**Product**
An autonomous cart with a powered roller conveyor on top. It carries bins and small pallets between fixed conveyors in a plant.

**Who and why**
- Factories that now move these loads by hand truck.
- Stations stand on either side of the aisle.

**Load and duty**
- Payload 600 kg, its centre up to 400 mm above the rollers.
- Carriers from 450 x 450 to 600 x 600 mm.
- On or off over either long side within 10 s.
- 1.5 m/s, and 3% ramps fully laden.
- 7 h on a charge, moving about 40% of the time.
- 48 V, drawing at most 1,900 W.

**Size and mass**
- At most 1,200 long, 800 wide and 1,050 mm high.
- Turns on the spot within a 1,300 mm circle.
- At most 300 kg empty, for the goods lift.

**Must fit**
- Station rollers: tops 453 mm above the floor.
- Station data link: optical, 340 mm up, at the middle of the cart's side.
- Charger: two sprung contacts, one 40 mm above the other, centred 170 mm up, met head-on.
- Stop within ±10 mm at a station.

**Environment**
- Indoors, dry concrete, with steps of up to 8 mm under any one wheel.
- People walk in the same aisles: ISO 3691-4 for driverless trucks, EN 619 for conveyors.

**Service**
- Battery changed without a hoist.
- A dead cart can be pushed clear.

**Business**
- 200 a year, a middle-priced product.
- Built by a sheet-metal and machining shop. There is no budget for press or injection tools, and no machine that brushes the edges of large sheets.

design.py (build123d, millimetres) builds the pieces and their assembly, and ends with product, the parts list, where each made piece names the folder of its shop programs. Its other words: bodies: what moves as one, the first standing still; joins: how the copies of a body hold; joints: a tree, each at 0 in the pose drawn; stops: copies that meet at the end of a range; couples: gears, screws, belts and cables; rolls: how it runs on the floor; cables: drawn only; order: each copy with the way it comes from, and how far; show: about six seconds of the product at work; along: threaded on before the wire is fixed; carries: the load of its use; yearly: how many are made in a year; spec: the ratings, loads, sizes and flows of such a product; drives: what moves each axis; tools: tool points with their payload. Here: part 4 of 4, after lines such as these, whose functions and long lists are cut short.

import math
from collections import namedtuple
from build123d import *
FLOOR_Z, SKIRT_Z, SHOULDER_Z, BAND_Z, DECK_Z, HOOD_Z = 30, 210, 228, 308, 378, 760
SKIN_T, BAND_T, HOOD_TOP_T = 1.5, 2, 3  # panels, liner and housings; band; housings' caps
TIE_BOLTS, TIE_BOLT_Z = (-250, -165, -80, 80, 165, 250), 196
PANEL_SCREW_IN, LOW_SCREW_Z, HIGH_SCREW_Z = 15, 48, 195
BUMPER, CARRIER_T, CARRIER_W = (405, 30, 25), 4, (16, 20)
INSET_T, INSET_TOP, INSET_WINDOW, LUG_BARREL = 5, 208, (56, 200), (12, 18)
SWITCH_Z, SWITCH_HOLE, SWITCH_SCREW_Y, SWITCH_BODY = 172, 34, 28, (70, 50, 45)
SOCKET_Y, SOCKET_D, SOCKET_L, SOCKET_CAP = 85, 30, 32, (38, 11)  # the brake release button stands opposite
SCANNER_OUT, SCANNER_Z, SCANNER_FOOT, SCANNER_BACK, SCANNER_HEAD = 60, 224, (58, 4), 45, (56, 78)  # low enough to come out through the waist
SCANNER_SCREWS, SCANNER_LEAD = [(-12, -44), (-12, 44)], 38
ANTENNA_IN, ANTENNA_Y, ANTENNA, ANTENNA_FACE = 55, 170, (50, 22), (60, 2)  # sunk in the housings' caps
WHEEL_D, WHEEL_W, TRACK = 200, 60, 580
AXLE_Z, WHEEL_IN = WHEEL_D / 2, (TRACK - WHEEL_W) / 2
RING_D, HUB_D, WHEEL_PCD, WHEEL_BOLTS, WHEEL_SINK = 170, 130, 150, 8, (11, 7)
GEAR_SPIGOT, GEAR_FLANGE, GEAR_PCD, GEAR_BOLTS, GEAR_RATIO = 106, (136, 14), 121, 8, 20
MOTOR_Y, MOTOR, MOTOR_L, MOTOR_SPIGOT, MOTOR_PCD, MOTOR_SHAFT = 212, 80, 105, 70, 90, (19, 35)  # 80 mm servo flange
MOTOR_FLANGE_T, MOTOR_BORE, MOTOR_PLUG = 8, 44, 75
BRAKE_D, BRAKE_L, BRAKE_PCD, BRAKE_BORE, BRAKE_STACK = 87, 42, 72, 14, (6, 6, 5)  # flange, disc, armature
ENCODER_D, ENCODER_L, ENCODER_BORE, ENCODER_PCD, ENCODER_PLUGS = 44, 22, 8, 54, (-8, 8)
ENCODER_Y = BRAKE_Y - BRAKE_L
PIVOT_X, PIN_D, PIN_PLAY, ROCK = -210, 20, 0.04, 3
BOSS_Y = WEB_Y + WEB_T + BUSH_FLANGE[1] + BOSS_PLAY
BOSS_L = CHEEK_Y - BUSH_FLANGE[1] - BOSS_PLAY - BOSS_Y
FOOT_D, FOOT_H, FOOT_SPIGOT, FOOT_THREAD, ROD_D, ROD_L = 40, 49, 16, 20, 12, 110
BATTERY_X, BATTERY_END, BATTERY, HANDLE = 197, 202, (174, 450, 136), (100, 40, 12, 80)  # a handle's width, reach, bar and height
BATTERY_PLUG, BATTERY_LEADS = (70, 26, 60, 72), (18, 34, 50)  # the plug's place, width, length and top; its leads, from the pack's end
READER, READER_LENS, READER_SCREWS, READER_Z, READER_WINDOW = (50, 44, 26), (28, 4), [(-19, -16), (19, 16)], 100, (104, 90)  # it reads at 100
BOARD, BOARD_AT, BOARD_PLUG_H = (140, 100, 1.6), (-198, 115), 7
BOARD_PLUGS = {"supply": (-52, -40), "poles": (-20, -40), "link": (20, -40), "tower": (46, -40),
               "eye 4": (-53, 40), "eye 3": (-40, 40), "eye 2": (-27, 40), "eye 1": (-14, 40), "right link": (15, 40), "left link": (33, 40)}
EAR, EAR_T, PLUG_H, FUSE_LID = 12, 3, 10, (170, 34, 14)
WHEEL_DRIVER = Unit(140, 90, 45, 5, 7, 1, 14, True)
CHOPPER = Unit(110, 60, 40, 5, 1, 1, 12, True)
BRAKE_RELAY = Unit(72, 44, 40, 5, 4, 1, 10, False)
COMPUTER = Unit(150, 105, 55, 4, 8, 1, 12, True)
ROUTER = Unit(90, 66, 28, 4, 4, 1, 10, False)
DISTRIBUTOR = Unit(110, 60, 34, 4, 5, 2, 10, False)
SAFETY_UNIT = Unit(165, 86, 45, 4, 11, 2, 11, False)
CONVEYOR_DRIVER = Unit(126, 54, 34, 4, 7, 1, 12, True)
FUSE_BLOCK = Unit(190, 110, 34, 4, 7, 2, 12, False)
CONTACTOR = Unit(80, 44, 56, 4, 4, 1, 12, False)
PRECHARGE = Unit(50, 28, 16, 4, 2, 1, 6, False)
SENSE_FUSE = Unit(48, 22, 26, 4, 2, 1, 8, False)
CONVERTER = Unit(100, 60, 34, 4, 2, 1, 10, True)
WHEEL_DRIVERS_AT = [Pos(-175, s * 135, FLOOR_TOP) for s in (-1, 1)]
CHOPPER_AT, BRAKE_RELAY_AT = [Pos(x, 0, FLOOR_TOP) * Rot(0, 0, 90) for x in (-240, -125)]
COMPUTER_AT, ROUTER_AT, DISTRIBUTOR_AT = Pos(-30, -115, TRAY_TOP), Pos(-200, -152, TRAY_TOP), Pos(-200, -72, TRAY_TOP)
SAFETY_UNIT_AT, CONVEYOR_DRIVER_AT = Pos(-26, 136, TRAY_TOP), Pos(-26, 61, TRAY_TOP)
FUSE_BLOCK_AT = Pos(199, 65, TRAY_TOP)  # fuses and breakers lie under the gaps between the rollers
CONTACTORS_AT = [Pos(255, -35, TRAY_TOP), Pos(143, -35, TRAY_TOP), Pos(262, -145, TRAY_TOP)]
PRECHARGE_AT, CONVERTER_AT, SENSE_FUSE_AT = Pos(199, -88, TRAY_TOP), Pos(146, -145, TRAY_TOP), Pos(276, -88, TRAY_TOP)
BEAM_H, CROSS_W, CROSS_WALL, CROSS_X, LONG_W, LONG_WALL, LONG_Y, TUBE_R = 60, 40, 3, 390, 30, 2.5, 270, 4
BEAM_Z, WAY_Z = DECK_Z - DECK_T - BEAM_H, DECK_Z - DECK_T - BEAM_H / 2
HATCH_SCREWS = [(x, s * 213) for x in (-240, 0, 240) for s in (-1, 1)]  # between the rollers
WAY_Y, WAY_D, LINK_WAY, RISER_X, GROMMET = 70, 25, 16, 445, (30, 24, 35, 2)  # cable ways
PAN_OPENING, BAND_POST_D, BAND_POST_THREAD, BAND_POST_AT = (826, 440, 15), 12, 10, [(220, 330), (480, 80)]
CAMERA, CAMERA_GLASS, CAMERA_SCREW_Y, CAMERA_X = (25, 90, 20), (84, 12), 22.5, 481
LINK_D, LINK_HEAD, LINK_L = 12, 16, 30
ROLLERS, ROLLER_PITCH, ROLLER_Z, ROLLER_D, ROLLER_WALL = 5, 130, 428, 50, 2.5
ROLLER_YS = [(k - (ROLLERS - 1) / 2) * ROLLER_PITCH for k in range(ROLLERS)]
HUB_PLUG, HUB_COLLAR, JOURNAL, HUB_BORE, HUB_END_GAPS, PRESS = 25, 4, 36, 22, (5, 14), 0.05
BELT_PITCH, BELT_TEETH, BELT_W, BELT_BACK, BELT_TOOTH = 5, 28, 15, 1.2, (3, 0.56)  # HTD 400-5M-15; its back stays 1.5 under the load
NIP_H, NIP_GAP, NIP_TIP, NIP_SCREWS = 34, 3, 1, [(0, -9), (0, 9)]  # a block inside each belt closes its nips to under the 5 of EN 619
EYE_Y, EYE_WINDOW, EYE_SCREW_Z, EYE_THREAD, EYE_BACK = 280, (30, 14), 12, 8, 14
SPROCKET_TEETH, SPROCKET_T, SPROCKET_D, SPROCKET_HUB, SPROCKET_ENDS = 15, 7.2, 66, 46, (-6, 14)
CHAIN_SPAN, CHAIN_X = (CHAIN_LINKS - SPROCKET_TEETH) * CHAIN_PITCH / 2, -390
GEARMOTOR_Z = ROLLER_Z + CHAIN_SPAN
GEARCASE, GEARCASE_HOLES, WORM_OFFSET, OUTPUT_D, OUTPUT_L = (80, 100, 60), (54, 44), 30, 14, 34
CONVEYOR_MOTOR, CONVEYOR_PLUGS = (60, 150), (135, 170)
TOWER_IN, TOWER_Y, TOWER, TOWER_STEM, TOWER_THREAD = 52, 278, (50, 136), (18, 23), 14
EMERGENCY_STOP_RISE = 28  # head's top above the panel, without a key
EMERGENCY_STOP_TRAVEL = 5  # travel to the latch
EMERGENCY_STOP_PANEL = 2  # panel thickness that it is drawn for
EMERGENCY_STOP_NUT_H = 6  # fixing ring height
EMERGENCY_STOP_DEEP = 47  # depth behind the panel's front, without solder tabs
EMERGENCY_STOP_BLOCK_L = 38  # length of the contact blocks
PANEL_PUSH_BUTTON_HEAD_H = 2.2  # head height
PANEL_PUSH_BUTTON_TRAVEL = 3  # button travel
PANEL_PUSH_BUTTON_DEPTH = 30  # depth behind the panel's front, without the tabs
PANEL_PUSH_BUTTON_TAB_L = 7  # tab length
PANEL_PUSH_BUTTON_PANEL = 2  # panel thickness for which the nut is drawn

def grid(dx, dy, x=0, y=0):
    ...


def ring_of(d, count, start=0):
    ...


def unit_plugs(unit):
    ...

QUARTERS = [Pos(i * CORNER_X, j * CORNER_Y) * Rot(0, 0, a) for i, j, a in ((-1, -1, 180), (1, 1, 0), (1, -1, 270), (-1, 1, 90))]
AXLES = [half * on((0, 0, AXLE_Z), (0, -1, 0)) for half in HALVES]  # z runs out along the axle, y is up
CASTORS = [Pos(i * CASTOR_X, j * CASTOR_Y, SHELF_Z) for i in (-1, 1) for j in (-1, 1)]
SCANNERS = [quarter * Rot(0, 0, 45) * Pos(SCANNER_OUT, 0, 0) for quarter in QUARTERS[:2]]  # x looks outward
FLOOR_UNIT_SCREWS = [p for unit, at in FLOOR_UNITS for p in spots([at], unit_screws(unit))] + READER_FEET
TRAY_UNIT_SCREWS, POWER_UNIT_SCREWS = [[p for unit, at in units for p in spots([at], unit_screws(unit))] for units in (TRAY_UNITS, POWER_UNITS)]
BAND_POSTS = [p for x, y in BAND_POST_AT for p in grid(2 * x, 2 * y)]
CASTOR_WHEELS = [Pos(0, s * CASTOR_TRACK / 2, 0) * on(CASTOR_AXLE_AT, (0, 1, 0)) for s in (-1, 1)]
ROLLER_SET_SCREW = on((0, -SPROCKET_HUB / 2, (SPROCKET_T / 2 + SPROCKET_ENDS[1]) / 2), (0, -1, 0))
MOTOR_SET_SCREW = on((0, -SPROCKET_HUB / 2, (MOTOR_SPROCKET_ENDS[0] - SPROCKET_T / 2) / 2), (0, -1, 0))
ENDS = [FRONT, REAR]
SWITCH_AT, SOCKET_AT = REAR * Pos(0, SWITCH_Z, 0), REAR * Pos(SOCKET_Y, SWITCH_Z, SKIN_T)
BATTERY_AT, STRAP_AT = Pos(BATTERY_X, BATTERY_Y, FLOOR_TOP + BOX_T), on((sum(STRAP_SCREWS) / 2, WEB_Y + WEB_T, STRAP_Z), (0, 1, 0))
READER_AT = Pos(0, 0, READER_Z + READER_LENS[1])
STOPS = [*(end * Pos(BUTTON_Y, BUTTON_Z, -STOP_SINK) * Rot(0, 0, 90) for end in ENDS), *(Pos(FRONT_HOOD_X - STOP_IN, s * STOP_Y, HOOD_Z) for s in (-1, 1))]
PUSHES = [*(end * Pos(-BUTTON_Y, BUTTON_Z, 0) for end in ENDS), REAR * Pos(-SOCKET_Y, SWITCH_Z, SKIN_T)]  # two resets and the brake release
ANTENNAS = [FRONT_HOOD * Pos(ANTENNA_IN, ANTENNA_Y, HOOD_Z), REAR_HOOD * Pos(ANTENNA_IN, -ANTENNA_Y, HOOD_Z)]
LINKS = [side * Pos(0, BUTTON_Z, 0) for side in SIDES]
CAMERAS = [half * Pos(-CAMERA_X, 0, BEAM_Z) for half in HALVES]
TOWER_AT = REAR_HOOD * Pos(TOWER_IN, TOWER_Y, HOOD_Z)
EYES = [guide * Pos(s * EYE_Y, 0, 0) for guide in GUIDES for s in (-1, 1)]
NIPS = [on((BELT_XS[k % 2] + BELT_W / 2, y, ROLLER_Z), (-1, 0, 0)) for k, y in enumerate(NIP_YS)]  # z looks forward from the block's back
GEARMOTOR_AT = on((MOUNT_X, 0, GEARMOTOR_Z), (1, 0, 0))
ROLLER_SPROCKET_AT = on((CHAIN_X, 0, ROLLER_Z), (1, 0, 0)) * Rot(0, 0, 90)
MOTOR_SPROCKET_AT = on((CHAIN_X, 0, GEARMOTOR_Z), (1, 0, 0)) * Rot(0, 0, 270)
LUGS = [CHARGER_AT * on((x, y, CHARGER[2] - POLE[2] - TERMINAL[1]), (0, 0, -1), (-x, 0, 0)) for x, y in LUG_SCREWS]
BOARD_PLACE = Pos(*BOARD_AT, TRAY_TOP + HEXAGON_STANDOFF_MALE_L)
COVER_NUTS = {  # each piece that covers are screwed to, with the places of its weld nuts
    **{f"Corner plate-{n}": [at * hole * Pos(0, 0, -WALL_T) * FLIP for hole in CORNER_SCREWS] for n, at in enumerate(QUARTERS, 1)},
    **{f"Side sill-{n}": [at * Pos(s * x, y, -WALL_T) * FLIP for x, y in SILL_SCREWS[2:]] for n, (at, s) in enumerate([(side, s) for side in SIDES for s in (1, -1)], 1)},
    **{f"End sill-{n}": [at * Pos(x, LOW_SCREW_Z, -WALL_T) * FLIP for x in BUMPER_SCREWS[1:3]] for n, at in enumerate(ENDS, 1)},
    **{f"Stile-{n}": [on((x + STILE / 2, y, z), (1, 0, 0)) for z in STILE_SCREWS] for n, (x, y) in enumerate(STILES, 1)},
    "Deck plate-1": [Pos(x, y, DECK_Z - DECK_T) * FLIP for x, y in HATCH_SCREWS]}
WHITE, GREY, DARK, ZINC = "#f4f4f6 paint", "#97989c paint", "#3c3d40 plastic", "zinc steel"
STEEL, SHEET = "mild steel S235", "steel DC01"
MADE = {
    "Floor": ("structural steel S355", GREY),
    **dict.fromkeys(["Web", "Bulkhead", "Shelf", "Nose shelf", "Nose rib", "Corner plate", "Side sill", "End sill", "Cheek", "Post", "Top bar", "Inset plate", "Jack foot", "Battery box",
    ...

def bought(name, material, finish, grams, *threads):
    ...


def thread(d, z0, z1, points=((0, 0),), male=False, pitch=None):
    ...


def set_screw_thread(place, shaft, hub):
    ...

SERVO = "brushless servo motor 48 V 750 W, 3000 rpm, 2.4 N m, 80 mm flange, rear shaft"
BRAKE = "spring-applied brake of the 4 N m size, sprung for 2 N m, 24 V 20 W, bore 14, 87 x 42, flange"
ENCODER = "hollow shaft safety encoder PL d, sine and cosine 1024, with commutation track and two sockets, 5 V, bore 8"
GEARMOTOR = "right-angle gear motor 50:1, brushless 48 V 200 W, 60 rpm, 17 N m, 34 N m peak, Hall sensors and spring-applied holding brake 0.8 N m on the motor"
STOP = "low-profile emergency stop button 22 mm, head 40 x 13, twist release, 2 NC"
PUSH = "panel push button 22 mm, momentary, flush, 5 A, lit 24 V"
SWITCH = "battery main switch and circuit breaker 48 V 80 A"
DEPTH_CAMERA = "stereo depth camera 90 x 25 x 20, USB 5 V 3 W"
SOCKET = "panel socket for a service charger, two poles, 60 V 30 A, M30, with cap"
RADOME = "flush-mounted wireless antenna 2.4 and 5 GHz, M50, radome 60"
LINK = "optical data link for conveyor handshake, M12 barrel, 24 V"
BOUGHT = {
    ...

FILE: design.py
    "Drive motor": bought(SERVO, "aluminium", "black paint", 1900, thread(4, -MOTOR_L, 12 - MOTOR_L, ring_of(BRAKE_PCD, 3, 270))), "Drive rotor": bought(SERVO, "steel", "steel", 850),
    "Brake body": bought(BRAKE, STEEL, ZINC, 850, thread(3, -BRAKE_L, 8 - BRAKE_L, ring_of(ENCODER_PCD, 2))),
    "Brake armature": bought(BRAKE, STEEL, "grey steel", 205), "Brake disc": bought(BRAKE, "steel hub, aluminium disc with linings", "black", 80),
    "Encoder": bought(ENCODER, "aluminium", "black plastic", 70), "Encoder disc": bought(ENCODER, "steel", "steel", 15),
    "Battery": bought("lithium iron phosphate battery pack 48 V 40 Ah, with BMS protection on CAN, thermistor, two handles and quick-release plug", "steel case", "#27456e paint", 22000),
    "Wheel driver": bought("servo driver 48 V, 25 A, 60 A peak, CANopen, with 24 V logic supply and two-channel STO", "aluminium", "black paint", 750),
    "Conveyor driver": bought("brushless motor driver 48 V, 8 A, 16 A peak, CANopen, with 24 V logic supply, two-channel STO and brake output", "aluminium", "black paint", 280),
    "Brake chopper": bought("brake chopper for a 48 V bus, 60 V threshold, with resistor 2 ohm, 1800 W peak", "aluminium", "aluminium", 450),
    "Brake relay": bought("safety relay for two brakes, force-guided, two channels, 24 V 3 A", "PC", "#f0c400 plastic", 150),
    "Contactor": bought("DC contactor 48 V 100 A with mirror contact, coil 24 V 3 W", "PA6-GF30", "#d8d4c8 plastic", 350),
    "Precharge resistor": bought("precharge resistor 22 ohm 50 W, in an aluminium case", "aluminium", "aluminium", 45),
    "Fuse block": bought("fuse block 58 V with three positive buses and a negative one, fuses 10 to 100 A", "PA6-GF30", "black plastic", 820),
    "Sense fuse": bought("covered fuse holder, terminals for 6 mm2, with a ceramic fuse 6.3 x 32, 1 A, 250 V DC, breaking 10 kA", "PA6-GF30", "black plastic", 35),
    "Distributor": bought("24 V distributor with nine electronic breakers, 1 to 4 A", "PA6", "grey plastic", 240),
    "Converter": bought("DC-DC converter 48 V to 24 V 240 W", "aluminium", "aluminium", 420),
    "Computer": bought("fanless navigation computer with inertial sensor, 24 V 35 W", "aluminium", "#50555c paint", 1200),
    "Router": bought("industrial wireless router 24 V 6 W", "aluminium", "#2d5fa0 paint", 240),
    "Safety controller": bought("two-channel safety controller PL d with speed monitor for two encoders, 24 V 8 W", "PC", "#f0c400 plastic", 520),
    "Code reader": bought("floor code camera with ring light, reading distance 100, 24 V 4 W", "aluminium", "black paint", 130, thread(4, 0, 8, READER_SCREWS)),
    "Scanner": bought("compact safety laser scanner 270 degrees, with flying lead, 24 V 6 W", "aluminium and PC", "#141416 plastic", 600),
    "Antenna": bought(RADOME, "ASA", "#f4f4f6 plastic", 55, thread(ANTENNA[0], 0, -20, male=True, pitch=1.5)), "Antenna nut": bought(RADOME, "PA6", "black plastic", 5, thread(ANTENNA[0], 0, 6, pitch=1.5)),
    "Service socket": bought(SOCKET, "PA6", "black plastic", 60, thread(SOCKET_D, 0, -16, male=True, pitch=1.5)), "Socket nut": bought(SOCKET, "PA6", "black plastic", 3, thread(SOCKET_D, 0, 5, pitch=1.5)),
    "Cable lug": bought("crimp ring terminal M5, 10 mm2, 90 degrees", "copper, tinned", "tin", 6),
    "Main switch": bought(SWITCH, "PA6-GF30", "black plastic", 260, thread(5, 0, -10, ring_of(2 * SWITCH_SCREW_Y, 2))), "Main switch knob": bought(SWITCH, "PA6", "red plastic", 12),
    "Safety edge": bought("safety edge switch 30 x 25, 405 long, 8k2, clip-on foot", "rubber EPDM", "black rubber", 225),
    "Camera": bought(DEPTH_CAMERA, "aluminium", "aluminium", 70, thread(3, 0, 7, [(0, -CAMERA_SCREW_Y), (0, CAMERA_SCREW_Y)])), "Camera glass": bought(DEPTH_CAMERA, "glass", "#141416 plastic", 3),
    "Optical link": bought(LINK, "PBT", "#141416 plastic", 12, thread(LINK_D, 0, -20, male=True, pitch=1)), "Link nut": bought(LINK, "brass", "nickel", 4, thread(LINK_D, 0, 4, pitch=1)),
    "Stop button": bought(STOP, "pa6", "black plastic", 14, thread(22, -0.5, -13, male=True, pitch=1.5)), "Stop head": bought(STOP, "pa6", "#e0481e plastic", 14),
    "Stop nut": bought(STOP, "pa6", "grey plastic", 4, thread(22, -EMERGENCY_STOP_PANEL, -EMERGENCY_STOP_PANEL - EMERGENCY_STOP_NUT_H, pitch=1.5)), "Stop contacts": bought(STOP, "pa6", "grey plastic", 28),
    "Push button": bought(PUSH, "stainless steel 304", "stainless steel", 29, thread(22, 0, -16, male=True, pitch=1)), "Push cap": bought(PUSH, "stainless steel 304", "stainless steel", 5),
    "Push nut": bought(PUSH, "nickel brass", "nickel", 5, thread(22, -PANEL_PUSH_BUTTON_PANEL, -PANEL_PUSH_BUTTON_PANEL - 3, pitch=1)),
    "Belt": {**bought("timing belt HTD 5M, 15 wide, endless, 400 long, 80 teeth, with steel cords", "polyurethane rubber", "black rubber", 29), "flexible": True},
    "Roller sprocket": bought("sprocket 08B-1, 15 teeth, bore 36", "steel C45", "steel", 150, set_screw_thread(ROLLER_SET_SCREW, JOURNAL, SPROCKET_HUB)),
    "Motor sprocket": bought("sprocket 08B-1, 15 teeth, bore 14, keyway 5", "steel C45", "steel", 310, set_screw_thread(MOTOR_SET_SCREW, OUTPUT_D, SPROCKET_HUB)),
    "Chain": bought("roller chain 08B-1, 40 links with a connecting link", "steel", "blackened steel", 356),
    "Gearmotor": bought(GEARMOTOR, "aluminium", "#50555c paint", 2700, thread(6, 0, -12, grid(*GEARCASE_HOLES))), "Gearmotor shaft": bought(GEARMOTOR, "steel", "steel", 380),
    "Photo eye": bought("through-beam photoelectric sensor 24 V", "PBT", "#141416 plastic", 18),
    "Signal tower": bought("signal tower 50 mm on a pole M18 x 1.5, three LED colours and buzzer, 24 V 4 W", "PC", "#fafafa plastic", 185, thread(TOWER_STEM[0], 0, -TOWER_THREAD, male=True, pitch=1.5)),
    "Tower nut": bought("lock nut M18 x 1.5, 24 across flats", "brass", "nickel", 8, thread(TOWER_STEM[0], 0, 5, pitch=1.5))}
pieces = {**{name: {"folder": name.lower().replace(" ", "_"), "material": material, "finish": finish} for name, (material, finish) in MADE.items()}, **BOUGHT}
pieces["Jack foot"]["threads"] = thread(ROD_D, FOOT_H, FOOT_H - FOOT_THREAD)
pieces["Band post"]["threads"] = thread(5, 0, BAND_POST_THREAD)


def each(name, count, lot=0):
    """The names of count copies, in lots of that size."""
    return [f"{name}-{lot * count + k + 1}" for k in range(count)]


def lot_of(k, *names):
    """The kth lot of each name, or of each (name, count)."""
    return [copy for name in names for copy in (each(name, 1, k) if isinstance(name, str) else each(*name, k))]


def point(place, x=0, y=0, z=0):
    return [round(v, 3) for v in (place * Pos(x, y, z)).position]


def way(place, x=0, y=0, z=1):
    return [round(b - a, 3) for a, b in zip(point(place), point(place, x, y, z))]


def hinge(name, parent, child, at, axis, **more):
    return {"name": name, "type": "hinge", "on": parent, "moves": child, "at": at, "axis": axis, **more}


def put(copies, source=None, travel=0, **more):
    return {"put": [copies] if isinstance(copies, str) else copies, **({"from": list(source), "travel": travel} if source else {}), **more}


def group(name, *steps):
    return {"group": name, "steps": list(steps)}


def joined(kind, copies, *others):
    return [[a, b, kind] for a in ([copies] if isinstance(copies, str) else copies) for b in others]


HANDS, SHELVES = ("left", "right"), ("Nose shelf-1", "Shelf-1")
ABOVE, BELOW, AHEAD, ASTERN = (0, 0, 1), (0, 0, -1), (-1, 0, 0), (1, 0, 0)
OUT, IN, OFF = [(0, -1, 0), (0, 1, 0)], [(0, 1, 0), (0, -1, 0)], [AHEAD, ASTERN]
bodies, joints, couples, stops, joins = {"frame": ["Floor-1"]}, [], [], [], []

for k, hand in enumerate(HANDS):
    n, side = k + 1, OUT[k][1]
    bodies[f"{hand} rocker"] = lot_of(k, "Rocker", "Rocker boss", "Castor pad", "Jack lug", ("Pivot bush", 2), "Gearbox housing", ("Gearbox bearing", 2), "Gearbox seal", ("Gearbox screw", GEAR_BOLTS),
                                      "Drive motor", ("Motor screw", 4), "Brake body", "Brake armature", ("Brake screw", 3), "Encoder", ("Encoder screw", 2), "Castor plate", ("Castor screw", 4))
    bodies[f"{hand} wheel"] = lot_of(k, "Gearbox hub", "Wheel ring", "Tread", ("Wheel screw", WHEEL_BOLTS))
    bodies[f"{hand} rotor"] = lot_of(k, "Drive rotor", "Gearbox input", "Brake disc", "Encoder disc")
    joints += [hinge(f"{hand} rocker", "frame", f"{hand} rocker", [PIVOT_X, side * (BOSS_Y + BOSS_L / 2), AXLE_Z], [0, 1, 0], range=[-ROCK, ROCK]),
               hinge(f"{hand} wheel", f"{hand} rocker", f"{hand} wheel", [0, side * TRACK / 2, AXLE_Z], [0, 1, 0]),
               hinge(f"{hand} rotor", f"{hand} rocker", f"{hand} rotor", [0, side * (MOTOR_Y - MOTOR_L / 2), AXLE_Z], [0, 1, 0])]
    couples += [{"follows": f"{hand} rotor", "drive": f"{hand} wheel", "ratio": -GEAR_RATIO, "between": [f"Gearbox input-{n}", f"Gearbox hub-{n}"], "unit": True}]
    stops += [{"joint": f"{hand} rocker", "at": at, "between": [f"Jack lug-{n}", stop]} for at, stop in ((-ROCK, f"Bump ring-{2 * n}"), (ROCK, f"Bump ring-{2 * n - 1}"))]
    joins += [*joined("weld", "Floor-1", f"Web-{n}", f"Bulkhead-{n}", f"Cheek-{n}", f"Nose rib-{n}", f"End sill-{n}", f"Jack foot-{n}"),
              *joined("weld", [f"Web-{n}", f"Cheek-{n}", f"Nose rib-{n}"], "Bulkhead-1", SHELVES[0]), [f"Web-{n}", SHELVES[1], "weld"], [f"Bulkhead-{n}", SHELVES[k], "weld"],
              *joined("weld", each("Post", 2, k), SHELVES[k], f"Top bar-{n}"), [f"Dowel-{n}", f"Top bar-{n}", "press"],
              *joined("weld", f"Rocker-{n}", f"Rocker boss-{n}", f"Castor pad-{n}", f"Jack lug-{n}"), *joined("press", each("Pivot bush", 2, k), f"Rocker boss-{n}"),
              *joined("snap", each("Circlip", 2, k), f"Pivot pin-{n}"),
              *joined("press", each("Bump ring", 2, k), f"Jack rod-{n}"),
              [f"Tread-{n}", f"Wheel ring-{n}", "overmould"],  # cast onto the primed ring
              *joined("press", f"Drive rotor-{n}", f"Gearbox input-{n}", f"Encoder disc-{n}"),  # both grip the shaft with clamping rings of their own
              [f"Stop bracket-{n}", f"Band end-{n}", "weld"], *joined("weld", f"Outrigger-{n}", "Cross beam-2", "Deck plate-1"),
              [f"Corner guard-{n}", f"Corner plate-{n}", "glue"], [f"Safety edge-{n}", f"Bumper carrier-{n}", "snap"],
              *joined("weld", "Deck plate-1", f"Cross beam-{n}", f"Long beam-{n}"), *joined("weld", f"Long beam-{n}", "Cross beam-1", "Cross beam-2"),
              *joined("weld", "Band pan-1", f"Band side-{n}", f"Band end-{n}")]
    for screws, count, into in (("Jack rod", 1, "Jack foot"), ("Gearbox screw", GEAR_BOLTS, "Gearbox housing"), ("Motor screw", 4, "Gearbox housing"),
                                ("Brake screw", 3, "Drive motor"), ("Encoder screw", 2, "Brake body"), ("Wheel screw", WHEEL_BOLTS, "Gearbox hub"),
                                ("Castor screw", 4, "Castor pad"), ("Tie bolt", len(TIE_BOLTS), "Web"), ("Deck bolt", 2, "Top bar")):
        joins += joined("glue", each(screws, count, k), f"{into}-{n}")  # thread locker
for n, end in enumerate((1, 2, 2, 1), 1):
    joins += joined("weld", f"Corner plate-{n}", SHELVES[end - 1], f"End sill-{end}")
for side, corner in ((1, 3), (2, 1), (3, 4)):  # the fourth sill lies before the battery, and comes away with the right side panel
    joins += joined("weld", f"Side sill-{side}", "Floor-1", f"Corner plate-{corner}")
for k, name in enumerate(("Front", "Rear")):
    joins += [*joined("weld", each("Stile", 2, k), "Deck plate-1", f"{name} beam-1"), *joined("weld", f"{name} shell-1", f"{name} wall-1", f"{name} cap-1"), [f"{name} wall-1", f"{name} cap-1", "weld"]]
joins += [["Inset plate-1", SHELVES[0], "weld"], ["Waist liner-1", "Waist liner-2", "weld"], *joined("weld", each("Weld nut", 8), "Deck plate-1"), *joined("snap", each("Grommet", 4), "Deck plate-1"),
          ["Battery box-1", "Floor-1", "weld"], ["Strap pad-1", "Battery strap-1", "glue"], ["Guard sill-1", "Drive rail-1", "weld"], *joined("weld", each("Band post", len(BAND_POSTS)), "Deck plate-1"),
          *[[bush, beam, "snap"] for bush, beam in zip(each("Way bush", 6) + each("Link bush", 2), 3 * ["Cross beam-1"] + 3 * ["Cross beam-2"] + each("Long beam", 2))],
          ["Roller sprocket-1", "Front hub-3", "glue"],  # retaining compound
          *[[bolt, nut, "glue"] for bolt, nut in zip(each("Rail bolt", 8), each("Weld nut", 8))],  # thread locker
          *joined("glue", each("Castor screw", 8, 1), SHELVES[1]),  # thread locker
          *joined("glue", each("Gearmotor screw", 4), "Gearmotor-1"), ["Motor set screw-1", "Motor sprocket-1", "glue"], ["Roller set screw-1", "Roller sprocket-1", "glue"]]  # thread locker
stays = [stay for k in range(len(NIPS)) for stay in each(("Long stay", "Short stay")[k % 2], 2, k // 2)]
joins += [*joined("glue", stays, "Rail-1"), *[[screw, stay, "glue"] for screw, stay in zip(each("Nip screw", len(stays)), stays)]]  # thread locker
nut_hosts = [host for host, places in COVER_NUTS.items() for _ in places]
joins += [[f"Cover nut-{n}", host, "weld"] for n, host in enumerate(nut_hosts, 1)]

for k, (at, carrier_body) in enumerate(zip(CASTORS, ("left rocker", "right rocker", "frame", "frame"))):
    fork = f"castor fork {k + 1}"
    bodies[fork] = [f"Castor fork-{k + 1}"]
    joints += [hinge(f"swivel {k + 1}", carrier_body, fork, point(at), [0, 0, 1])]
    for n, wheel in enumerate(CASTOR_WHEELS, 2 * k + 1):
        bodies[f"castor wheel {n}"] = [f"Castor wheel-{n}"]
        joints += [hinge(f"castor {n}", fork, f"castor wheel {n}", point(at * wheel), [0, 1, 0])]

for k, y in enumerate(ROLLER_YS):
    n = k + 1
    bodies[f"roller {n}"] = lot_of(k, "Roller tube", "Front hub", "Rear hub", ("Pulley", 2), ("Bearing outer ring", 2))
    joints += [hinge(f"roller {n}", "frame", f"roller {n}", [0, y, ROLLER_Z], [1, 0, 0])]
    joins += [*joined("weld", f"Roller tube-{n}", f"Front hub-{n}", f"Rear hub-{n}"),  # pressed home to their collars first
              *joined("press", each("Pulley", 2, k), f"Rear hub-{n}"), [f"Axle clip-{n}", f"Axle-{n}", "snap"],
              [f"Bearing outer ring-{2 * n - 1}", f"Front hub-{n}", "press"], [f"Bearing outer ring-{2 * n}", f"Rear hub-{n}", "press"],
              *joined("press", each("Bearing inner ring", 2, k), f"Axle-{n}"),
              *joined("glue", [f"Axle bolt-{n}", f"Axle bolt-{n + ROLLERS}"], f"Axle-{n}")]  # thread locker
bodies["roller 3"] += ["Roller sprocket-1", "Roller set screw-1"]
bodies["conveyor output"] = ["Gearmotor shaft-1", "Motor sprocket-1", "Motor set screw-1"]
joints += [hinge("conveyor", "frame", "conveyor output", [CHAIN_X, 0, GEARMOTOR_Z], [1, 0, 0])]
couples += [{"follows": "roller 3", "drive": "conveyor", "between": ["Roller sprocket-1", "Motor sprocket-1"], "belt": "Chain-1"}]
for follower, driver in ((2, 3), (4, 3), (1, 2), (5, 4)):
    n = min(follower, driver)
    couples += [{"follows": f"roller {follower}", "drive": f"roller {driver}", "between": [f"Pulley-{2 * r - n % 2}" for r in (follower, driver)], "belt": f"Belt-{n}"}]

for name, piece, places, rise, travel in (("stop", "Stop head", STOPS, EMERGENCY_STOP_RISE, EMERGENCY_STOP_TRAVEL),
                                          ("button", "Push cap", PUSHES, PANEL_PUSH_BUTTON_HEAD_H, PANEL_PUSH_BUTTON_TRAVEL)):
    for n, at in enumerate(places, 1):
        bodies[f"{name} {n}"] = [f"{piece}-{n}"]
        joints += [{"name": f"{name} {n}", "type": "slide", "on": "frame", "moves": f"{name} {n}", "at": point(at, z=rise), "axis": way(at, z=-1), "range": [0, travel]}]
bodies["main switch"] = ["Main switch knob-1"]
joints += [hinge("main switch", "frame", "main switch", point(SWITCH_AT), [1, 0, 0], range=[0, 90], holds_by=["Main switch knob-1", "Main switch-1"])]


def drive_unit(k):
    n, out, inward = k + 1, OUT[k], IN[k]
    return [group(f"wheel {n}", put(f"Wheel ring-{n}"), put(f"Tread-{n}", in_place="poured")),
            group(f"drive {n}", put(f"Rocker-{n}"), put(f"Rocker boss-{n}", out, 40), put(f"Jack lug-{n}", out, 20), put(f"Castor pad-{n}", BELOW, 20),
                  put(f"Pivot bush-{2 * n - 1}", inward, 20), put(f"Pivot bush-{2 * n}", out, 20),
                  put(lot_of(k, "Gearbox housing", "Gearbox hub", "Gearbox input", ("Gearbox bearing", 2), "Gearbox seal"), out, 90), put(each("Gearbox screw", GEAR_BOLTS, k), inward, 30),
                  put(lot_of(k, "Drive motor", "Drive rotor"), inward, 50), put(each("Motor screw", 4, k), inward, 120),
                  put(lot_of(k, "Brake body", "Brake armature", "Brake disc"), inward, 70), put(each("Brake screw", 3, k), inward, 55),
                  put(lot_of(k, "Encoder", "Encoder disc"), inward, 25), put(each("Encoder screw", 2, k), inward, 30),
                  put(f"@wheel {n}", out, 70), put(each("Wheel screw", WHEEL_BOLTS, k), out, 70)),
            put(f"Jack rod-{n}", ABOVE, 30), put(f"Lock nut-{2 * n - 1}", ABOVE, 100), put(f"Jack nut-{2 * n - 1}", ABOVE, 90), put(f"Bump washer-{2 * n - 1}", ABOVE, 80), put(f"Bump ring-{2 * n - 1}", ABOVE, 80),
            put(f"@drive {n}", path=[[0, 0, 130], [0, 40 * out[1], 0], [0, 0, 200]]), put(f"Pivot pin-{n}", out, 170),
            put(f"Circlip-{2 * n - 1}", inward, 15), put(f"Circlip-{2 * n}", out, 15),
            put(f"Bump ring-{2 * n}", ABOVE, 45), put(f"Bump washer-{2 * n}", ABOVE, 45), put(f"Jack nut-{2 * n}", ABOVE, 45), put(f"Lock nut-{2 * n}", ABOVE, 30),
            put(f"Web tie-{n}", ABOVE, 60), put(each("Tie bolt", len(TIE_BOLTS), k), out, 20)]


def fit_stop(n):
    out, inward = way(STOPS[n - 1]), way(STOPS[n - 1], z=-1)
    return [put([f"Stop button-{n}", f"Stop head-{n}"], out, 20), put(f"Stop nut-{n}", inward, 20), put(f"Stop contacts-{n}", inward, 15)]


def fit_push(n):
    return [put([f"Push button-{n}", f"Push cap-{n}"], way(PUSHES[n - 1]), 40), put(f"Push nut-{n}", way(PUSHES[n - 1], z=-1), 40)]


def fit_antenna(n):
    return [put(f"Antenna-{n}", ABOVE, 40), put(f"Antenna nut-{n}", BELOW, 40)]


def roller(k):
    n = k + 1
    return group(f"roller {n}", put(f"Roller tube-{n}"), put(f"Front hub-{n}", AHEAD, 35), put(f"Rear hub-{n}", ASTERN, 35),
                 put(f"Pulley-{2 * n - 1}", ASTERN, 120), put(f"Pulley-{2 * n}", ASTERN, 75),
                 *([put("Roller sprocket-1", AHEAD, 30), put("Roller set screw-1", way(ROLLER_SPROCKET_AT * ROLLER_SET_SCREW), 30)] if n == 3 else []),
                 *[put([f"Bearing outer ring-{2 * k + j + 1}", f"Bearing inner ring-{2 * k + j + 1}"], OFF[j], 15) for j in range(2)],
                 put(f"Axle-{n}", ASTERN, 800), put(f"Axle sleeve-{n}", AHEAD, 10), put(f"Axle clip-{n}", ASTERN, 20))


def fit_nip_block(k):
    """Lowered edgeways between two rollers, and swung into the belt's loop."""
    swing = {"at": point(NIPS[k], ROLLER_D / 2 + NIP_GAP + 2 - ROLLER_PITCH / 2, 0, BELT_W), "axis": [0, 0, 1], "angle": 90}
    return put(f"Nip block-{k + 1}", turn=swing, path=[[-20, 0, 0], [0, 0, 100]])


def nutted(host):
    """A piece with its weld nuts, which go on before it is welded in."""
    nuts = [n for n, name in enumerate(nut_hosts, 1) if name == host]
    return [put(host), *[put(f"Cover nut-{n}", way(at), 10) for n, at in zip(nuts, COVER_NUTS[host])]]


def fit_nutted(host, source, travel):
    return [group(host.lower(), *nutted(host)), put(f"@{host.lower()}", source, travel)]


def both(step):
    return [s for k in range(2) for s in step(k, k + 1)]


DOOR_SCREWS = ["Strip screw-8", "Strip screw-9"]  # they hold the fourth sill to the right side panel
order = [
    put("Floor-1"), put(each("Jack foot", 2), ABOVE, 20), put(each("Bulkhead", 2), ABOVE, 30), put(each("Cheek", 2) + each("Nose rib", 2), ABOVE, 120),
    put("Battery box-1", ABOVE, 120), *[step for k in range(3) for step in fit_nutted(f"Side sill-{k + 1}", OUT[k // 2], 20)],
    *both(lambda k, n: fit_nutted(f"End sill-{n}", OFF[k], 20)), put(list(SHELVES), ABOVE, 100), put(each("Web", 2), ABOVE, 120),
    *[step for n, at in enumerate(QUARTERS, 1) for step in fit_nutted(f"Corner plate-{n}", way(at, 1, 1, 0), 60)],
    put("Inset plate-1", ABOVE, 80), put(each("Post", 4), ABOVE, 90), put(each("Top bar", 2), ABOVE, 20), put(each("Dowel", 2), ABOVE, 25),
    *drive_unit(0), *drive_unit(1),
    *[put(lot_of(k, "Castor plate", "Castor fork", ("Castor wheel", 2)), BELOW, 130) for k in range(4)], put(each("Castor screw", 16), BELOW, 150),
    group("reader", put("Reader bracket-1"), put("Code reader-1", ABOVE, 20), put(each("Reader screw", 2), BELOW, 80)), put("@reader", ABOVE, 290),
    put([*each("Wheel driver", 2), "Brake chopper-1", "Brake relay-1"], ABOVE, 320), put(each("Floor screw", len(FLOOR_UNIT_SCREWS)), ABOVE, 15),
    put(each("Pillar", 6) + each("Short pillar", 2), ABOVE, 200),
    group("controls", put("Tray-1"), put(["Computer-1", "Router-1", "Distributor-1", "Safety controller-1", "Conveyor driver-1"], ABOVE, 20), put(each("Tray screw", len(TRAY_UNIT_SCREWS)), ABOVE, 15),
          put(each("Standoff", 6), ABOVE, 15), put("IO board-1", ABOVE, 20), put(each("Board screw", 6), ABOVE, 10)),
    group("power", put("Power tray-1"), put(["Fuse block-1", *each("Contactor", 3), "Precharge resistor-1", "Converter-1", "Sense fuse-1"], ABOVE, 20),
          put(each("Tray screw", len(TRAY_UNIT_SCREWS + POWER_UNIT_SCREWS))[len(TRAY_UNIT_SCREWS):], ABOVE, 15)),
    put("@controls", ABOVE, 120), put("@power", ABOVE, 120), put(each("Pillar screw", 8), ABOVE, 15),
    put(each("Scanner bracket", 2), ABOVE, 100), put(each("Bracket screw", 4), ABOVE, 15),
    group("charging plate", put("Insulator-1"), put(each("Pole", 2), AHEAD, 15), put(each("Pole screw", 2), ASTERN, 15),
          put(each("Terminal sleeve", 2), ASTERN, 10), put(each("Cable lug", 2), ASTERN, 10), put(each("Lug screw", 2), ASTERN, 18)),
    put("@charging plate", AHEAD, 50), put(each("Charger screw", 2), AHEAD, 25), put("Front panel-1", AHEAD, 20),
    group("rear panel", put("Rear panel-1"), put(["Main switch-1", "Main switch knob-1"], AHEAD, 30), put(each("Switch screw", 2), ASTERN, 15),
          put("Service socket-1", ASTERN, 40), put("Socket nut-1", AHEAD, 40), *fit_push(3)), put("@rear panel", ASTERN, 70),
    put("Side panel-1", OUT[0], 30), put(each("Panel screw", 2), OUT[0], 12), put("Kick strip-1", OUT[0], 20), put(each("Strip screw", 6), OUT[0], 15),
    *both(lambda k, n: [put(each("Panel screw", 2, k + 2), OFF[k], 12), put(f"Bumper carrier-{n}", OFF[k], 20), put(each("Bumper screw", 4, k), OFF[k], 18),
                        put(f"Lead bush-{n}", OFF[k], 15), put(f"Safety edge-{n}", OFF[k], 20), put(f"Corner guard-{n}", way(QUARTERS[k], 1, 1, 0), 40)]),
    put("Skirt top-1", ABOVE, 130), group("waist", put("Waist liner-1"), put("Waist liner-2", ABOVE, 100)), put("@waist", ABOVE, 110), put(each("Liner screw", 6), ABOVE, 15),

    *both(lambda k, n: [put(f"Scanner-{n}", path=[[0, 0, SHOULDER_Z - SCANNER_Z + 1], way(SCANNERS[k], 130, 0, 0)])]), put(each("Scanner screw", 4), ABOVE, 15),
    group("band", put("Band pan-1"), *both(lambda k, n: [put(f"Band end-{n}", OFF[k], 150)]), *both(lambda k, n: [put(f"Band side-{n}", OUT[k], 20), put(f"Stop bracket-{n}", OFF[1 - k], 20)]),
          *both(lambda k, n: [put([f"Camera-{n}", f"Camera glass-{n}"], ABOVE, 70), put(each("Camera screw", 2, k), BELOW, 10), put(f"Optical link-{n}", OUT[k], 35), put(f"Link nut-{n}", IN[k], 35),
                              *fit_stop(n), *fit_push(n)])),
    group("deck", *nutted("Deck plate-1"), put(each("Weld nut", 8), BELOW, 10), put(each("Cross beam", 2), BELOW, 20), put(each("Long beam", 2), BELOW, 70),
          put(each("Outrigger", 2), BELOW, 70), put(each("Band post", len(BAND_POSTS)), BELOW, 20),
          *[step for stile in each("Stile", 4) for step in fit_nutted(stile, ABOVE, 20)], put(["Front beam-1", "Rear beam-1"], ABOVE, 50), put(each("Grommet", 4), ABOVE, 10),
          *both(lambda k, n: [put(each("Way bush", 3, k), path=[[50 * OFF[1 - k][0], 0, 0], [0, 0, -60]]), put(f"Link bush-{n}", path=[[0, 40 * IN[k][1], 0], [0, 0, -60]])]),
          put("@band", BELOW, 80), put(each("Pan screw", len(BAND_POSTS)), BELOW, 12)),
    put("@deck", ABOVE, 40), put(each("Deck bolt", 4), ABOVE, 80), put("Hatch-1", ABOVE, 20), put(each("Hatch screw", len(HATCH_SCREWS)), ABOVE, 15),
    group("drive rail", put("Drive rail-1"), put("Guard sill-1", ABOVE, 20)), put("@drive rail", path=[[0, 0, 10], [50, 0, 0], [0, 0, 310]]), put("Rail-1", ABOVE, 320), put(each("Rail bolt", 8), ABOVE, 20),
    *[step for k in range(ROLLERS) for step in (roller(k), put(f"@roller {k + 1}", path=[[0, 0, 130], [50, 0, 0], [0, 0, 200]]))],
    put(each("Belt", ROLLERS - 1), in_place="threaded"),  # each is hung on the last roller and slipped over the end of the next, which is then drawn out to its slots
    *both(lambda k, n: [put(each("Axle washer", ROLLERS, k), OFF[k], 10), put(each("Axle bolt", ROLLERS, k), OFF[k], 25)]),
    put(stays, path=[[-130, 0, 0], [0, 0, 100]]), *[fit_nip_block(k) for k in range(len(NIPS))], put(each("Nip screw", len(stays)), path=[[-40, 0, 0], [0, 0, 100]]),
    group("conveyor drive", put("Motor mount-1"), put(["Gearmotor-1", "Gearmotor shaft-1"], AHEAD, 45), put(each("Gearmotor screw", 4), ASTERN, 20), put("Motor sprocket-1", ASTERN, 40),
          put("Motor set screw-1", way(MOTOR_SPROCKET_AT * MOTOR_SET_SCREW), 40)),
    put("@conveyor drive", AHEAD, 60), put(each("Mount washer", 2), AHEAD, 10), put(each("Mount bolt", 2), AHEAD, 30), put(each("Mount nut", 2), path=[[60, 0, 0], [0, 0, 260]]),
    put("Chain-1", in_place="threaded"),  # closed by its connecting link
    put("Chain guard-1", path=[[80, 0, 0], [0, 0, 320]]), put(each("Guard screw", 4), path=[[80, 0, 0], [0, 0, 300]]),
    *both(lambda k, n: [group(f"guide {n}", put(f"Guide-{n}"), put(each("Photo eye", 2, k), OFF[k], 30), put(each("Eye screw", 4, k), OFF[k], 15)), put(f"@guide {n}", OFF[1 - k], 40)]),
    put(each("Guide spacer", 4), ABOVE, 40), put(each("Front guide screw", 4), AHEAD, 55), put(each("Rear guide screw", 4), ASTERN, 20),
    group("front housing", put("Front shell-1"), put("Front wall-1", ASTERN, 20), put("Front cap-1", ABOVE, 20), *fit_stop(3), *fit_stop(4), *fit_antenna(1)),
    group("rear housing", put("Rear shell-1"), put("Rear wall-1", AHEAD, 20), put("Rear cap-1", ABOVE, 20), put("Signal tower-1", ABOVE, 20), put("Tower nut-1", BELOW, 20), *fit_antenna(2)),
    put("@front housing", ABOVE, 330), put("@rear housing", ABOVE, 330), put(each("Housing screw", 4), path=[[60, 0, 0], [0, 0, 520]]), put(each("Housing screw", 4, 1), ASTERN, 60),
    put("Battery-1", OUT[1], 660), group("strap", put("Battery strap-1"), put("Strap pad-1", IN[1], 10)), put("@strap", OUT[1], 160), put(each("Strap screw", 2), OUT[1], 160),
    group("battery door", *nutted("Side sill-4"), put("Side panel-2", OUT[1], 30), put("Kick strip-2", OUT[1], 20), put(DOOR_SCREWS, OUT[1], 15)), put("@battery door", OUT[1], 40),
    put(each("Panel screw", 2, 1) + [name for name in each("Strip screw", 6, 1) if name not in DOOR_SCREWS], OUT[1], 15)]

# ---- Wiring
Plug = namedtuple("Plug", "at way body")
RED, BLACK, ORANGE, YELLOW, SIGNAL_GREY, BUS = "red rubber", "black rubber", "orange rubber", "yellow rubber", "grey rubber", "#6a3d9a plastic"
BEND = 3.5  # a cable's bend radius, in diameters
SEATS = [(0, -7), (-7.5, -1), (7.5, -1), (-3.5, 6.5), (3.5, 6.5)]  # side by side in a way: outward, up


def plug(place, x=0, y=0, z=0, out=(0, 0, 1), body="frame"):
    return Plug(point(place, x, y, z), way(place, *out), body)


def plugs(unit, place, names):
    return {name: plug(place, x, y, unit.height + PLUG_H) for name, (x, y) in zip(names.split(", "), unit_plugs(unit))}


def lead(d, finish, start, end, *corners):
    """A cable from plug to plug round the corners. A number is a step straight out of the plug beside it. From a plug that moves, the first bend hangs free."""
    path = [Vector(start.at), *corners, Vector(end.at)]
    for k, near in ((1, start), (-2, end)):
        if isinstance(path[k], (int, float)):
            path[k] = Vector(near.at) + Vector(near.way) * path[k]
    path = [Vector(p) for p in path]
    through = [[start.body, start.at, start.way]]
    for k, (a, b, c) in enumerate(zip(path, path[1:], path[2:])):
        come, go = (b - a).normalized(), (c - b).normalized()
        reach = BEND * d * math.tan(math.radians(come.get_angle(go)) / 2)
        if k or start.body == "frame":
            through += [["frame", [round(v, 2) for v in p], [round(v, 3) for v in along]] for p, along in ((b - come * reach, come), (b + go * reach, go))]
    return {"d": d, "finish": finish, "through": [*through, [end.body, end.at, [-v for v in end.way]]]}


def over(end, z):
    return (*end.at[:2], z)


def arch(d, finish, start, end, z):
    return lead(d, finish, start, end, over(start, z), over(end, z))


def riser(d, finish, start, end, low, at, high):
    """From a low plug along at height low, up at a place in plan, and on at height high."""
    return lead(d, finish, start, end, over(start, low), (*at, low), (*at, high), over(end, high))


def climb(d, finish, start, end, step, z):
    """Straight out of a plug that lies level, and up to height z."""
    x, y, _ = Vector(start.at) + Vector(start.way) * step
    return lead(d, finish, start, end, step, (x, y, z), over(end, z))


def from_battery(d, finish, start, end, low, at, high):
    """Over the rear shelf, round the web's nose, and up behind the power tray."""
    return lead(d, finish, start, end, over(start, low), (at[0], start.at[1], low), (*at, low), (*at, high), over(end, high))


def from_edge(start, end, side, at, z):
    """Up through the shelf's window."""
    return lead(4, BLACK, start, end, 72, (side * 435, 0, 120), (*at, 240), (*at, z), over(end, z))


def from_link(start, end, at, z):
    return lead(4, BLACK, start, end, 85, (*at, z), over(end, z))


def service_loop(x, y, side):
    """Slack that lets a housing be lifted off before its plug is drawn."""
    return [(x, side * (y - back), z) for back, z in ((0, 540), (40, 540), (40, 725), (80, 725), (80, 505))]


def from_end(d, finish, start, end, corners, x_side, y_side, seat, z, band=0):
    """Down from a housing through a grommet, or from the band's end with a turn at x = band; then through the cross beam and under the deck at height z."""
    out, up = SEATS[seat]
    y, level, x = y_side * (WAY_Y + out), WAY_Z + up, x_side * (RISER_X - up)
    down = [(x_side * band, y, level)] if band else [(x, y, DECK_Z + 35), (x, y, level)]
    return lead(d, finish, start, end, *corners, *down, (x_side * (CROSS_X - 50), y, level), (x_side * (CROSS_X - 100), y, z), over(end, z))


battery_plus, battery_minus, battery_can = [plug(BATTERY_AT, BATTERY_PLUG[0], BATTERY[1] / 2 + y, BATTERY_PLUG[3]) for y in BATTERY_LEADS]
switch_in, switch_out = [plug(SWITCH_AT, x, y, -SWITCH_BODY[2] - PLUG_H, BELOW) for x, y in ring_of(SWITCH_BODY[0] / 2, 2)]
charge_minus, charge_plus = [plug(at, LUG_BARREL[0], 0, LUG_BARREL[1]) for at in LUGS]
fuses = plugs(FUSE_BLOCK, FUSE_BLOCK_AT, "chopper, left, K2, converter, K3, K1, from switch, right, pole, conveyor, plus, minus, socket, to switch")
k1, k2, k3 = [plugs(CONTACTOR, at, "in, coil, tap, out") for at in CONTACTORS_AT]
precharge = plugs(PRECHARGE, PRECHARGE_AT, "out, in")
sense_fuse = plugs(SENSE_FUSE, SENSE_FUSE_AT, "out, in")
converter = plugs(CONVERTER, CONVERTER_AT, "24 V, 48 V")
rail_24 = plugs(DISTRIBUTOR, DISTRIBUTOR_AT, "router, safety, IO, in, computer, right, left, brakes, reader, conveyor")
computer = plugs(COMPUTER, COMPUTER_AT, "front camera, 24 V, router, CAN, reader, safety, rear camera, battery")
router = plugs(ROUTER, ROUTER_AT, "24 V, front antenna, Ethernet, rear antenna")
safety = plugs(SAFETY_UNIT, SAFETY_UNIT_AT, "stop 1, stop 3, right STO, left encoder, left STO, conveyor STO, Ethernet, K1, reset 2, K3, release, reset 1, stop 4, edge 1, right encoder, 24 V, K2, brakes, scanner 1, stop 2, edge 2, scanner 2")
drivers = [plugs(WHEEL_DRIVER, at, "24 V, CAN in, CAN out, 48 V, STO, encoder, motor") for at in WHEEL_DRIVERS_AT]
conveyor_driver = plugs(CONVEYOR_DRIVER, CONVEYOR_DRIVER_AT, "Hall, motor, 24 V, CAN out, CAN in, STO, 48 V")
brake_relay = plugs(BRAKE_RELAY, BRAKE_RELAY_AT, "left, 24 V, coil, right")
chopper = plugs(CHOPPER, CHOPPER_AT, "48 V")
io = {name: plug(BOARD_PLACE, x, y, BOARD[2] + BOARD_PLUG_H) for name, (x, y) in BOARD_PLUGS.items()}
motors, brakes, encoders, safe_encoders = [[plug(at, x * s, rise, along, (0, 1, 0), f"{hand} rocker") for at, hand, s in zip(AXLES, HANDS, (1, -1))] for x, rise, along in (
    (0, MOTOR / 2 + PLUG_H, MOTOR_Y - MOTOR_PLUG), (0, BRAKE_D / 2 + 6, ENCODER_Y + 12), *((x, ENCODER_D / 2 + 8, ENCODER_Y - ENCODER_L / 2) for x in ENCODER_PLUGS))]
gearmotor_hall, gearmotor_power = [plug(GEARMOTOR_AT, x, WORM_OFFSET - CONVEYOR_MOTOR[0] / 2 - PLUG_H - 1, -GEARCASE[2] / 2, (0, -1, 0)) for x in CONVEYOR_PLUGS]
scanners = [plug(at, -SCANNER_LEAD, 0, SCANNER_Z, BELOW) for at in SCANNERS]
edges = [plug(end, 0, LOW_SCREW_Z, SKIN_T + CARRIER_T + 3.5, BELOW) for end in ENDS]
antennas = [plug(at, 0, 0, -ANTENNA[1] - PLUG_H, BELOW) for at in ANTENNAS]
cameras = [plug(at, CAMERA[0] / 2, 0, CAMERA[2] / 2, ASTERN) for at in CAMERAS]
band_stops = [plug(at, 0, EMERGENCY_STOP_BLOCK_L / 2, 8 - EMERGENCY_STOP_DEEP, (0, 1, 0)) for at in STOPS[:2]]
hood_stops = [plug(at, 0, 0, -EMERGENCY_STOP_DEEP, BELOW) for at in STOPS[2:]]
pushes = [plug(at, 0, 0, -PANEL_PUSH_BUTTON_DEPTH - PANEL_PUSH_BUTTON_TAB_L, BELOW) for at in PUSHES]
links, eyes = [plug(at, 0, 0, -LINK_L, BELOW) for at in LINKS], [plug(at, 0, 0, -EYE_BACK, BELOW) for at in EYES]
reader_data, reader_power = [plug(READER_AT, x, y, READER[2] + PLUG_H) for x, y in ring_of(READER[0] / 2, 2)]
tower, service_socket = plug(TOWER_AT, 0, 0, -TOWER_THREAD, BELOW), plug(SOCKET_AT, 0, 0, -SOCKET_L, BELOW)

# Battery bus, 48 V, 100 A fuse, 16 mm2. Both chargers join it, ahead of the main switch: the poles through K3 (50 A, 10 mm2), and the service socket (30 A, 2 x 6 mm2), which wakes a flat pack.
# Switched bus, behind the 80 A main switch: the converter (10 A) and K1. With the switch off there is no 24 V, so that K1, K2 and K3 are open.
# Drive bus, behind K1 and K2 in series: wheel drivers (50 A, 2 x 6 mm2), conveyor driver (15 A, 2 x 1.5 mm2) and brake chopper (30 A, 2 x 4 mm2).
#   K1 closes first and fills the drivers' capacitors through the resistor across K2 (2.5 A at most); K2 follows a second later.
# 24 V, 10 A: from the converter (2 x 1.5 mm2) to the distributor. Its breakers feed computer, safety controller and brake relay (4 A, 2 x 0.75 mm2),
#   and router, code reader, IO board and the logic of the three drivers (2 A, 2 x 0.33 mm2), so that encoders and CAN live through every stop. The cameras take 5 V over USB.
# Each wheel driver: motor (20 A, 60 A peak, 4 x 4 mm2) and encoder (5 V). Conveyor driver: gearmotor (6 A, 12 A peak, 4 x 1.5 mm2), Hall sensors and holding brake.
#   The conveyor driver's current limit caps the torque and trips on a stall; its brake is shut whenever the robot travels.
# Safety controller, two channels. In: four stop buttons, two scanners, two safety edges, two reset buttons, the brake release button, both encoders (speed and direction, which
#   switch the scanners' fields), and the mirror contacts of K1, K2, K3 and the brake relay. Out: STO of all three drivers, the brake relay, the coils of K1, K2 and K3 (0.13 A), the buttons' lamps.
#   A scanner starts a monitored ramp of 1 m/s2; at standstill, or if the ramp is missed, STO and the brake relay drop. A stop button or an edge drops both at once, and opens K1 and K2.
#   The wheel brakes (24 V 0.8 A each) hang on the brake relay alone. The release button opens them with the torque off, until it is pressed again or the robot passes 0.3 m/s.
#   From the two encoders it also keeps speed times rate of turn under 1 m/s2: 1.5 m/s from a radius of 2.25 m, 1 m/s at 1 m.
#   K3 closes only at standstill, once the IO board reads the charger's voltage on the poles.
# IO board, two optical links and the poles' voltage in; signal tower and the links' senders out.
#   The poles' voltage leaves K3's tap on a short lead of 6 mm2, which the 50 A fuse guards, to the 1 A sense fuse beside it; only behind that is the lead 0.33 mm2.
# CAN runs from the computer over both wheel drivers and the conveyor driver to the IO board; a second CAN brings charge and cell temperature from the battery.
# Ethernet joins the computer to router, safety controller and code reader. There is no fan.
# Cable ties and their bases, the plugs inside the housings and the crimped ends are not drawn
cables = [
    # 48 V
    from_battery(9, RED, battery_plus, fuses["plus"], 174, (342, 143), 303),
    from_battery(9, BLACK, battery_minus, fuses["minus"], 192, (332, 142), 293),
    climb(9, RED, switch_in, fuses["to switch"], 64, 289),
    climb(9, RED, switch_out, fuses["from switch"], 48, 288),
    climb(10, RED, service_socket, fuses["socket"], 65, 295),
    climb(8, RED, charge_plus, k3["out"], 144, 346),
    climb(8, BLACK, charge_minus, fuses["pole"], 147, 320),
    arch(8, RED, k3["in"], fuses["K3"], 368),
    arch(9, RED, fuses["K1"], k1["in"], 318),
    arch(9, RED, k1["out"], k2["in"], 314),
    arch(9, RED, k2["out"], fuses["K2"], 311),
    arch(4, RED, k1["tap"], precharge["in"], 295),
    arch(4, RED, precharge["out"], k2["tap"], 306),
    riser(10, RED, drivers[0]["48 V"], fuses["left"], 136, (35, -13), 291),
    riser(10, RED, drivers[1]["48 V"], fuses["right"], 140, (18, 20), 315),
    riser(8, RED, chopper["48 V"], fuses["chopper"], 153, (7, -19), 295),
    arch(6, RED, fuses["conveyor"], conveyor_driver["48 V"], 324),
    arch(6, RED, fuses["converter"], converter["48 V"], 278),
    # 24 V
    arch(6, BLACK, converter["24 V"], rail_24["in"], 318),
    arch(5, BLACK, rail_24["computer"], computer["24 V"], 295),
    arch(5, BLACK, rail_24["safety"], safety["24 V"], 302),
    arch(4, BLACK, rail_24["router"], router["24 V"], 274),
    arch(4, BLACK, rail_24["IO"], io["supply"], 280),
    arch(4, BLACK, rail_24["conveyor"], conveyor_driver["24 V"], 273),
    riser(4, BLACK, drivers[0]["24 V"], rail_24["left"], 155, (-246, -12), 282),
    riser(4, BLACK, drivers[1]["24 V"], rail_24["right"], 182, (-241, -16), 275),
    riser(5, BLACK, brake_relay["24 V"], rail_24["brakes"], 148, (-166, 15), 273),
    riser(4, BLACK, reader_power, rail_24["reader"], 181, (-141, -23), 278),
    # wheel motors, brakes and encoders
    arch(10, ORANGE, motors[0], drivers[0]["motor"], 196),
    arch(10, ORANGE, motors[1], drivers[1]["motor"], 196),
    arch(5, BLACK, brakes[0], brake_relay["left"], 176),
    arch(5, BLACK, brakes[1], brake_relay["right"], 176),
    arch(6, SIGNAL_GREY, encoders[0], drivers[0]["encoder"], 160),
    arch(6, SIGNAL_GREY, encoders[1], drivers[1]["encoder"], 165),
    riser(5, SIGNAL_GREY, safe_encoders[0], safety["left encoder"], 162, (-67, 8), 290),
    riser(5, SIGNAL_GREY, safe_encoders[1], safety["right encoder"], 185, (-37, -1), 295),
    # CAN and Ethernet
    riser(5, BUS, drivers[0]["CAN in"], computer["CAN"], 124, (-138, -17), 294),
    arch(5, BUS, drivers[0]["CAN out"], drivers[1]["CAN in"], 112),
    riser(5, BUS, drivers[1]["CAN out"], conveyor_driver["CAN in"], 191, (-51, 23), 277),
    arch(5, BUS, conveyor_driver["CAN out"], io["link"], 308),
    from_battery(5, BUS, battery_can, computer["battery"], 182, (332, 33), 299),
    arch(5, SIGNAL_GREY, router["Ethernet"], computer["router"], 297),
    arch(5, SIGNAL_GREY, safety["Ethernet"], computer["safety"], 296),
    riser(5, SIGNAL_GREY, reader_data, computer["reader"], 186, (-41, -7), 313),
    # the safety controller's outputs; each coil's lead brings its mirror contact back
    riser(4, YELLOW, drivers[0]["STO"], safety["left STO"], 191, (-116, 22), 281),
    riser(4, YELLOW, drivers[1]["STO"], safety["right STO"], 108, (-75, 21), 298),
    arch(4, YELLOW, conveyor_driver["STO"], safety["conveyor STO"], 283),
    riser(4, YELLOW, brake_relay["coil"], safety["brakes"], 140, (-51, 17), 285),
    arch(4, YELLOW, k1["coil"], safety["K1"], 292),
    arch(4, YELLOW, k2["coil"], safety["K2"], 303),
    arch(4, YELLOW, k3["coil"], safety["K3"], 305),
    # scanners, safety edges, brake release and the poles' voltage
    riser(6, SIGNAL_GREY, scanners[0], safety["scanner 1"], 195, (-320, -166), 328),
    riser(6, SIGNAL_GREY, scanners[1], safety["scanner 2"], 197, (331, 205), 288),
    from_edge(edges[0], safety["edge 1"], -1, (-335, -2), 298),
    from_edge(edges[1], safety["edge 2"], 1, (334, 0), 305),
    climb(4, BLACK, pushes[2], safety["release"], 55, 281),
    arch(6, RED, k3["tap"], sense_fuse["in"], 300),
    arch(4, BLACK, sense_fuse["out"], io["poles"], 312),
    # band and housings
    from_end(5, BLACK, cameras[0], computer["front camera"], [14], -1, 0, 0, 311, 429),
    from_end(5, BLACK, cameras[1], computer["rear camera"], [14], 1, 0, 0, 325, 429),
    from_end(5, BLACK, band_stops[0], safety["stop 1"], [], -1, -1, 2, 330, 444),
    from_end(5, BLACK, band_stops[1], safety["stop 2"], [], 1, 1, 2, 323, 444),
    from_end(5, BLACK, pushes[0], safety["reset 1"], [32], -1, 1, 2, 290, 429),
    from_end(5, BLACK, pushes[1], safety["reset 2"], [32], 1, -1, 2, 337, 429),
    from_end(5, BLACK, hood_stops[0], safety["stop 3"], [12, *service_loop(-440, 290, -1)], -1, -1, 3, 299),
    from_end(5, BLACK, hood_stops[1], safety["stop 4"], [12, *service_loop(-440, 290, 1)], -1, 1, 3, 310),
    from_end(5, BLACK, antennas[0], router["front antenna"], service_loop(antennas[0].at[0], ANTENNA_Y, -1), -1, -1, 1, 287),
    from_end(5, BLACK, antennas[1], router["rear antenna"], service_loop(antennas[1].at[0], ANTENNA_Y, -1), 1, -1, 1, 329),
    from_end(4, BLACK, eyes[0], io["eye 1"], [36], -1, -1, 4, 334),
    from_end(4, BLACK, eyes[1], io["eye 2"], [43], -1, 1, 4, 302),
    from_end(4, BLACK, eyes[2], io["eye 3"], [21], 1, -1, 4, 344),
    from_end(4, BLACK, eyes[3], io["eye 4"], [20], 1, 1, 4, 365),
    from_end(8, ORANGE, gearmotor_power, conveyor_driver["motor"], [54], -1, 1, 0, 289),
    from_end(5, SIGNAL_GREY, gearmotor_hall, conveyor_driver["Hall"], [31], -1, 1, 1, 274),
    from_end(5, BLACK, tower, io["tower"], service_loop(tower.at[0], TOWER_Y, 1), 1, 1, 3, 274),
    from_link(links[0], io["left link"], (-51, -170), 282),
    from_link(links[1], io["right link"], (-24, 202), 303)]

product = {
    "name": "Autonomous roller conveyor transport robot, 600 kg",
    "yearly": 200,
    "pieces": pieces,
    "bodies": bodies, "joins": joins, "joints": joints, "stops": stops, "couples": couples,
    "rolls": {"along": [1, 0, 0], "wheels": [["left wheel", "Tread-1"], ["right wheel", "Tread-2"], *[[f"castor {n}", f"Castor wheel-{n}"] for n in range(1, 9)]]},
    "drives": [*[{"joint": f"{hand} wheel", "by": [f"Drive motor-{n}", f"Drive rotor-{n}"], "rated": 43, "peak": 120, "speed": 860, "brake": True} for n, hand in enumerate(HANDS, 1)],
               {"joint": "conveyor", "by": ["Gearmotor-1", "Gearmotor shaft-1"], "rated": 17, "peak": 34, "speed": 360, "brake": True}],
    "tools": [{"on": "Deck plate-1", "at": [0, 0, ROLLER_Z + ROLLER_D / 2], "payload_kg": 600}],  # the load lies on the rollers
    "carries": [{"on": each("Roller tube", ROLLERS), "newtons": 5890}],
    "cables": cables, "order": order,
    "show": [{"move": {"roll": 650}, "seconds": 1.5}, {"move": {"conveyor": 540}, "seconds": 1.5, "steady": True},
             {"move": {"roll": 0}, "seconds": 1.5}, {"move": {"conveyor": 0}, "seconds": 1.5, "steady": True}],
    "spec": {"size": [1049, 709, 919], "grams": 220000, "volts": 48, "watts": 1900, "run_hours": 7}}
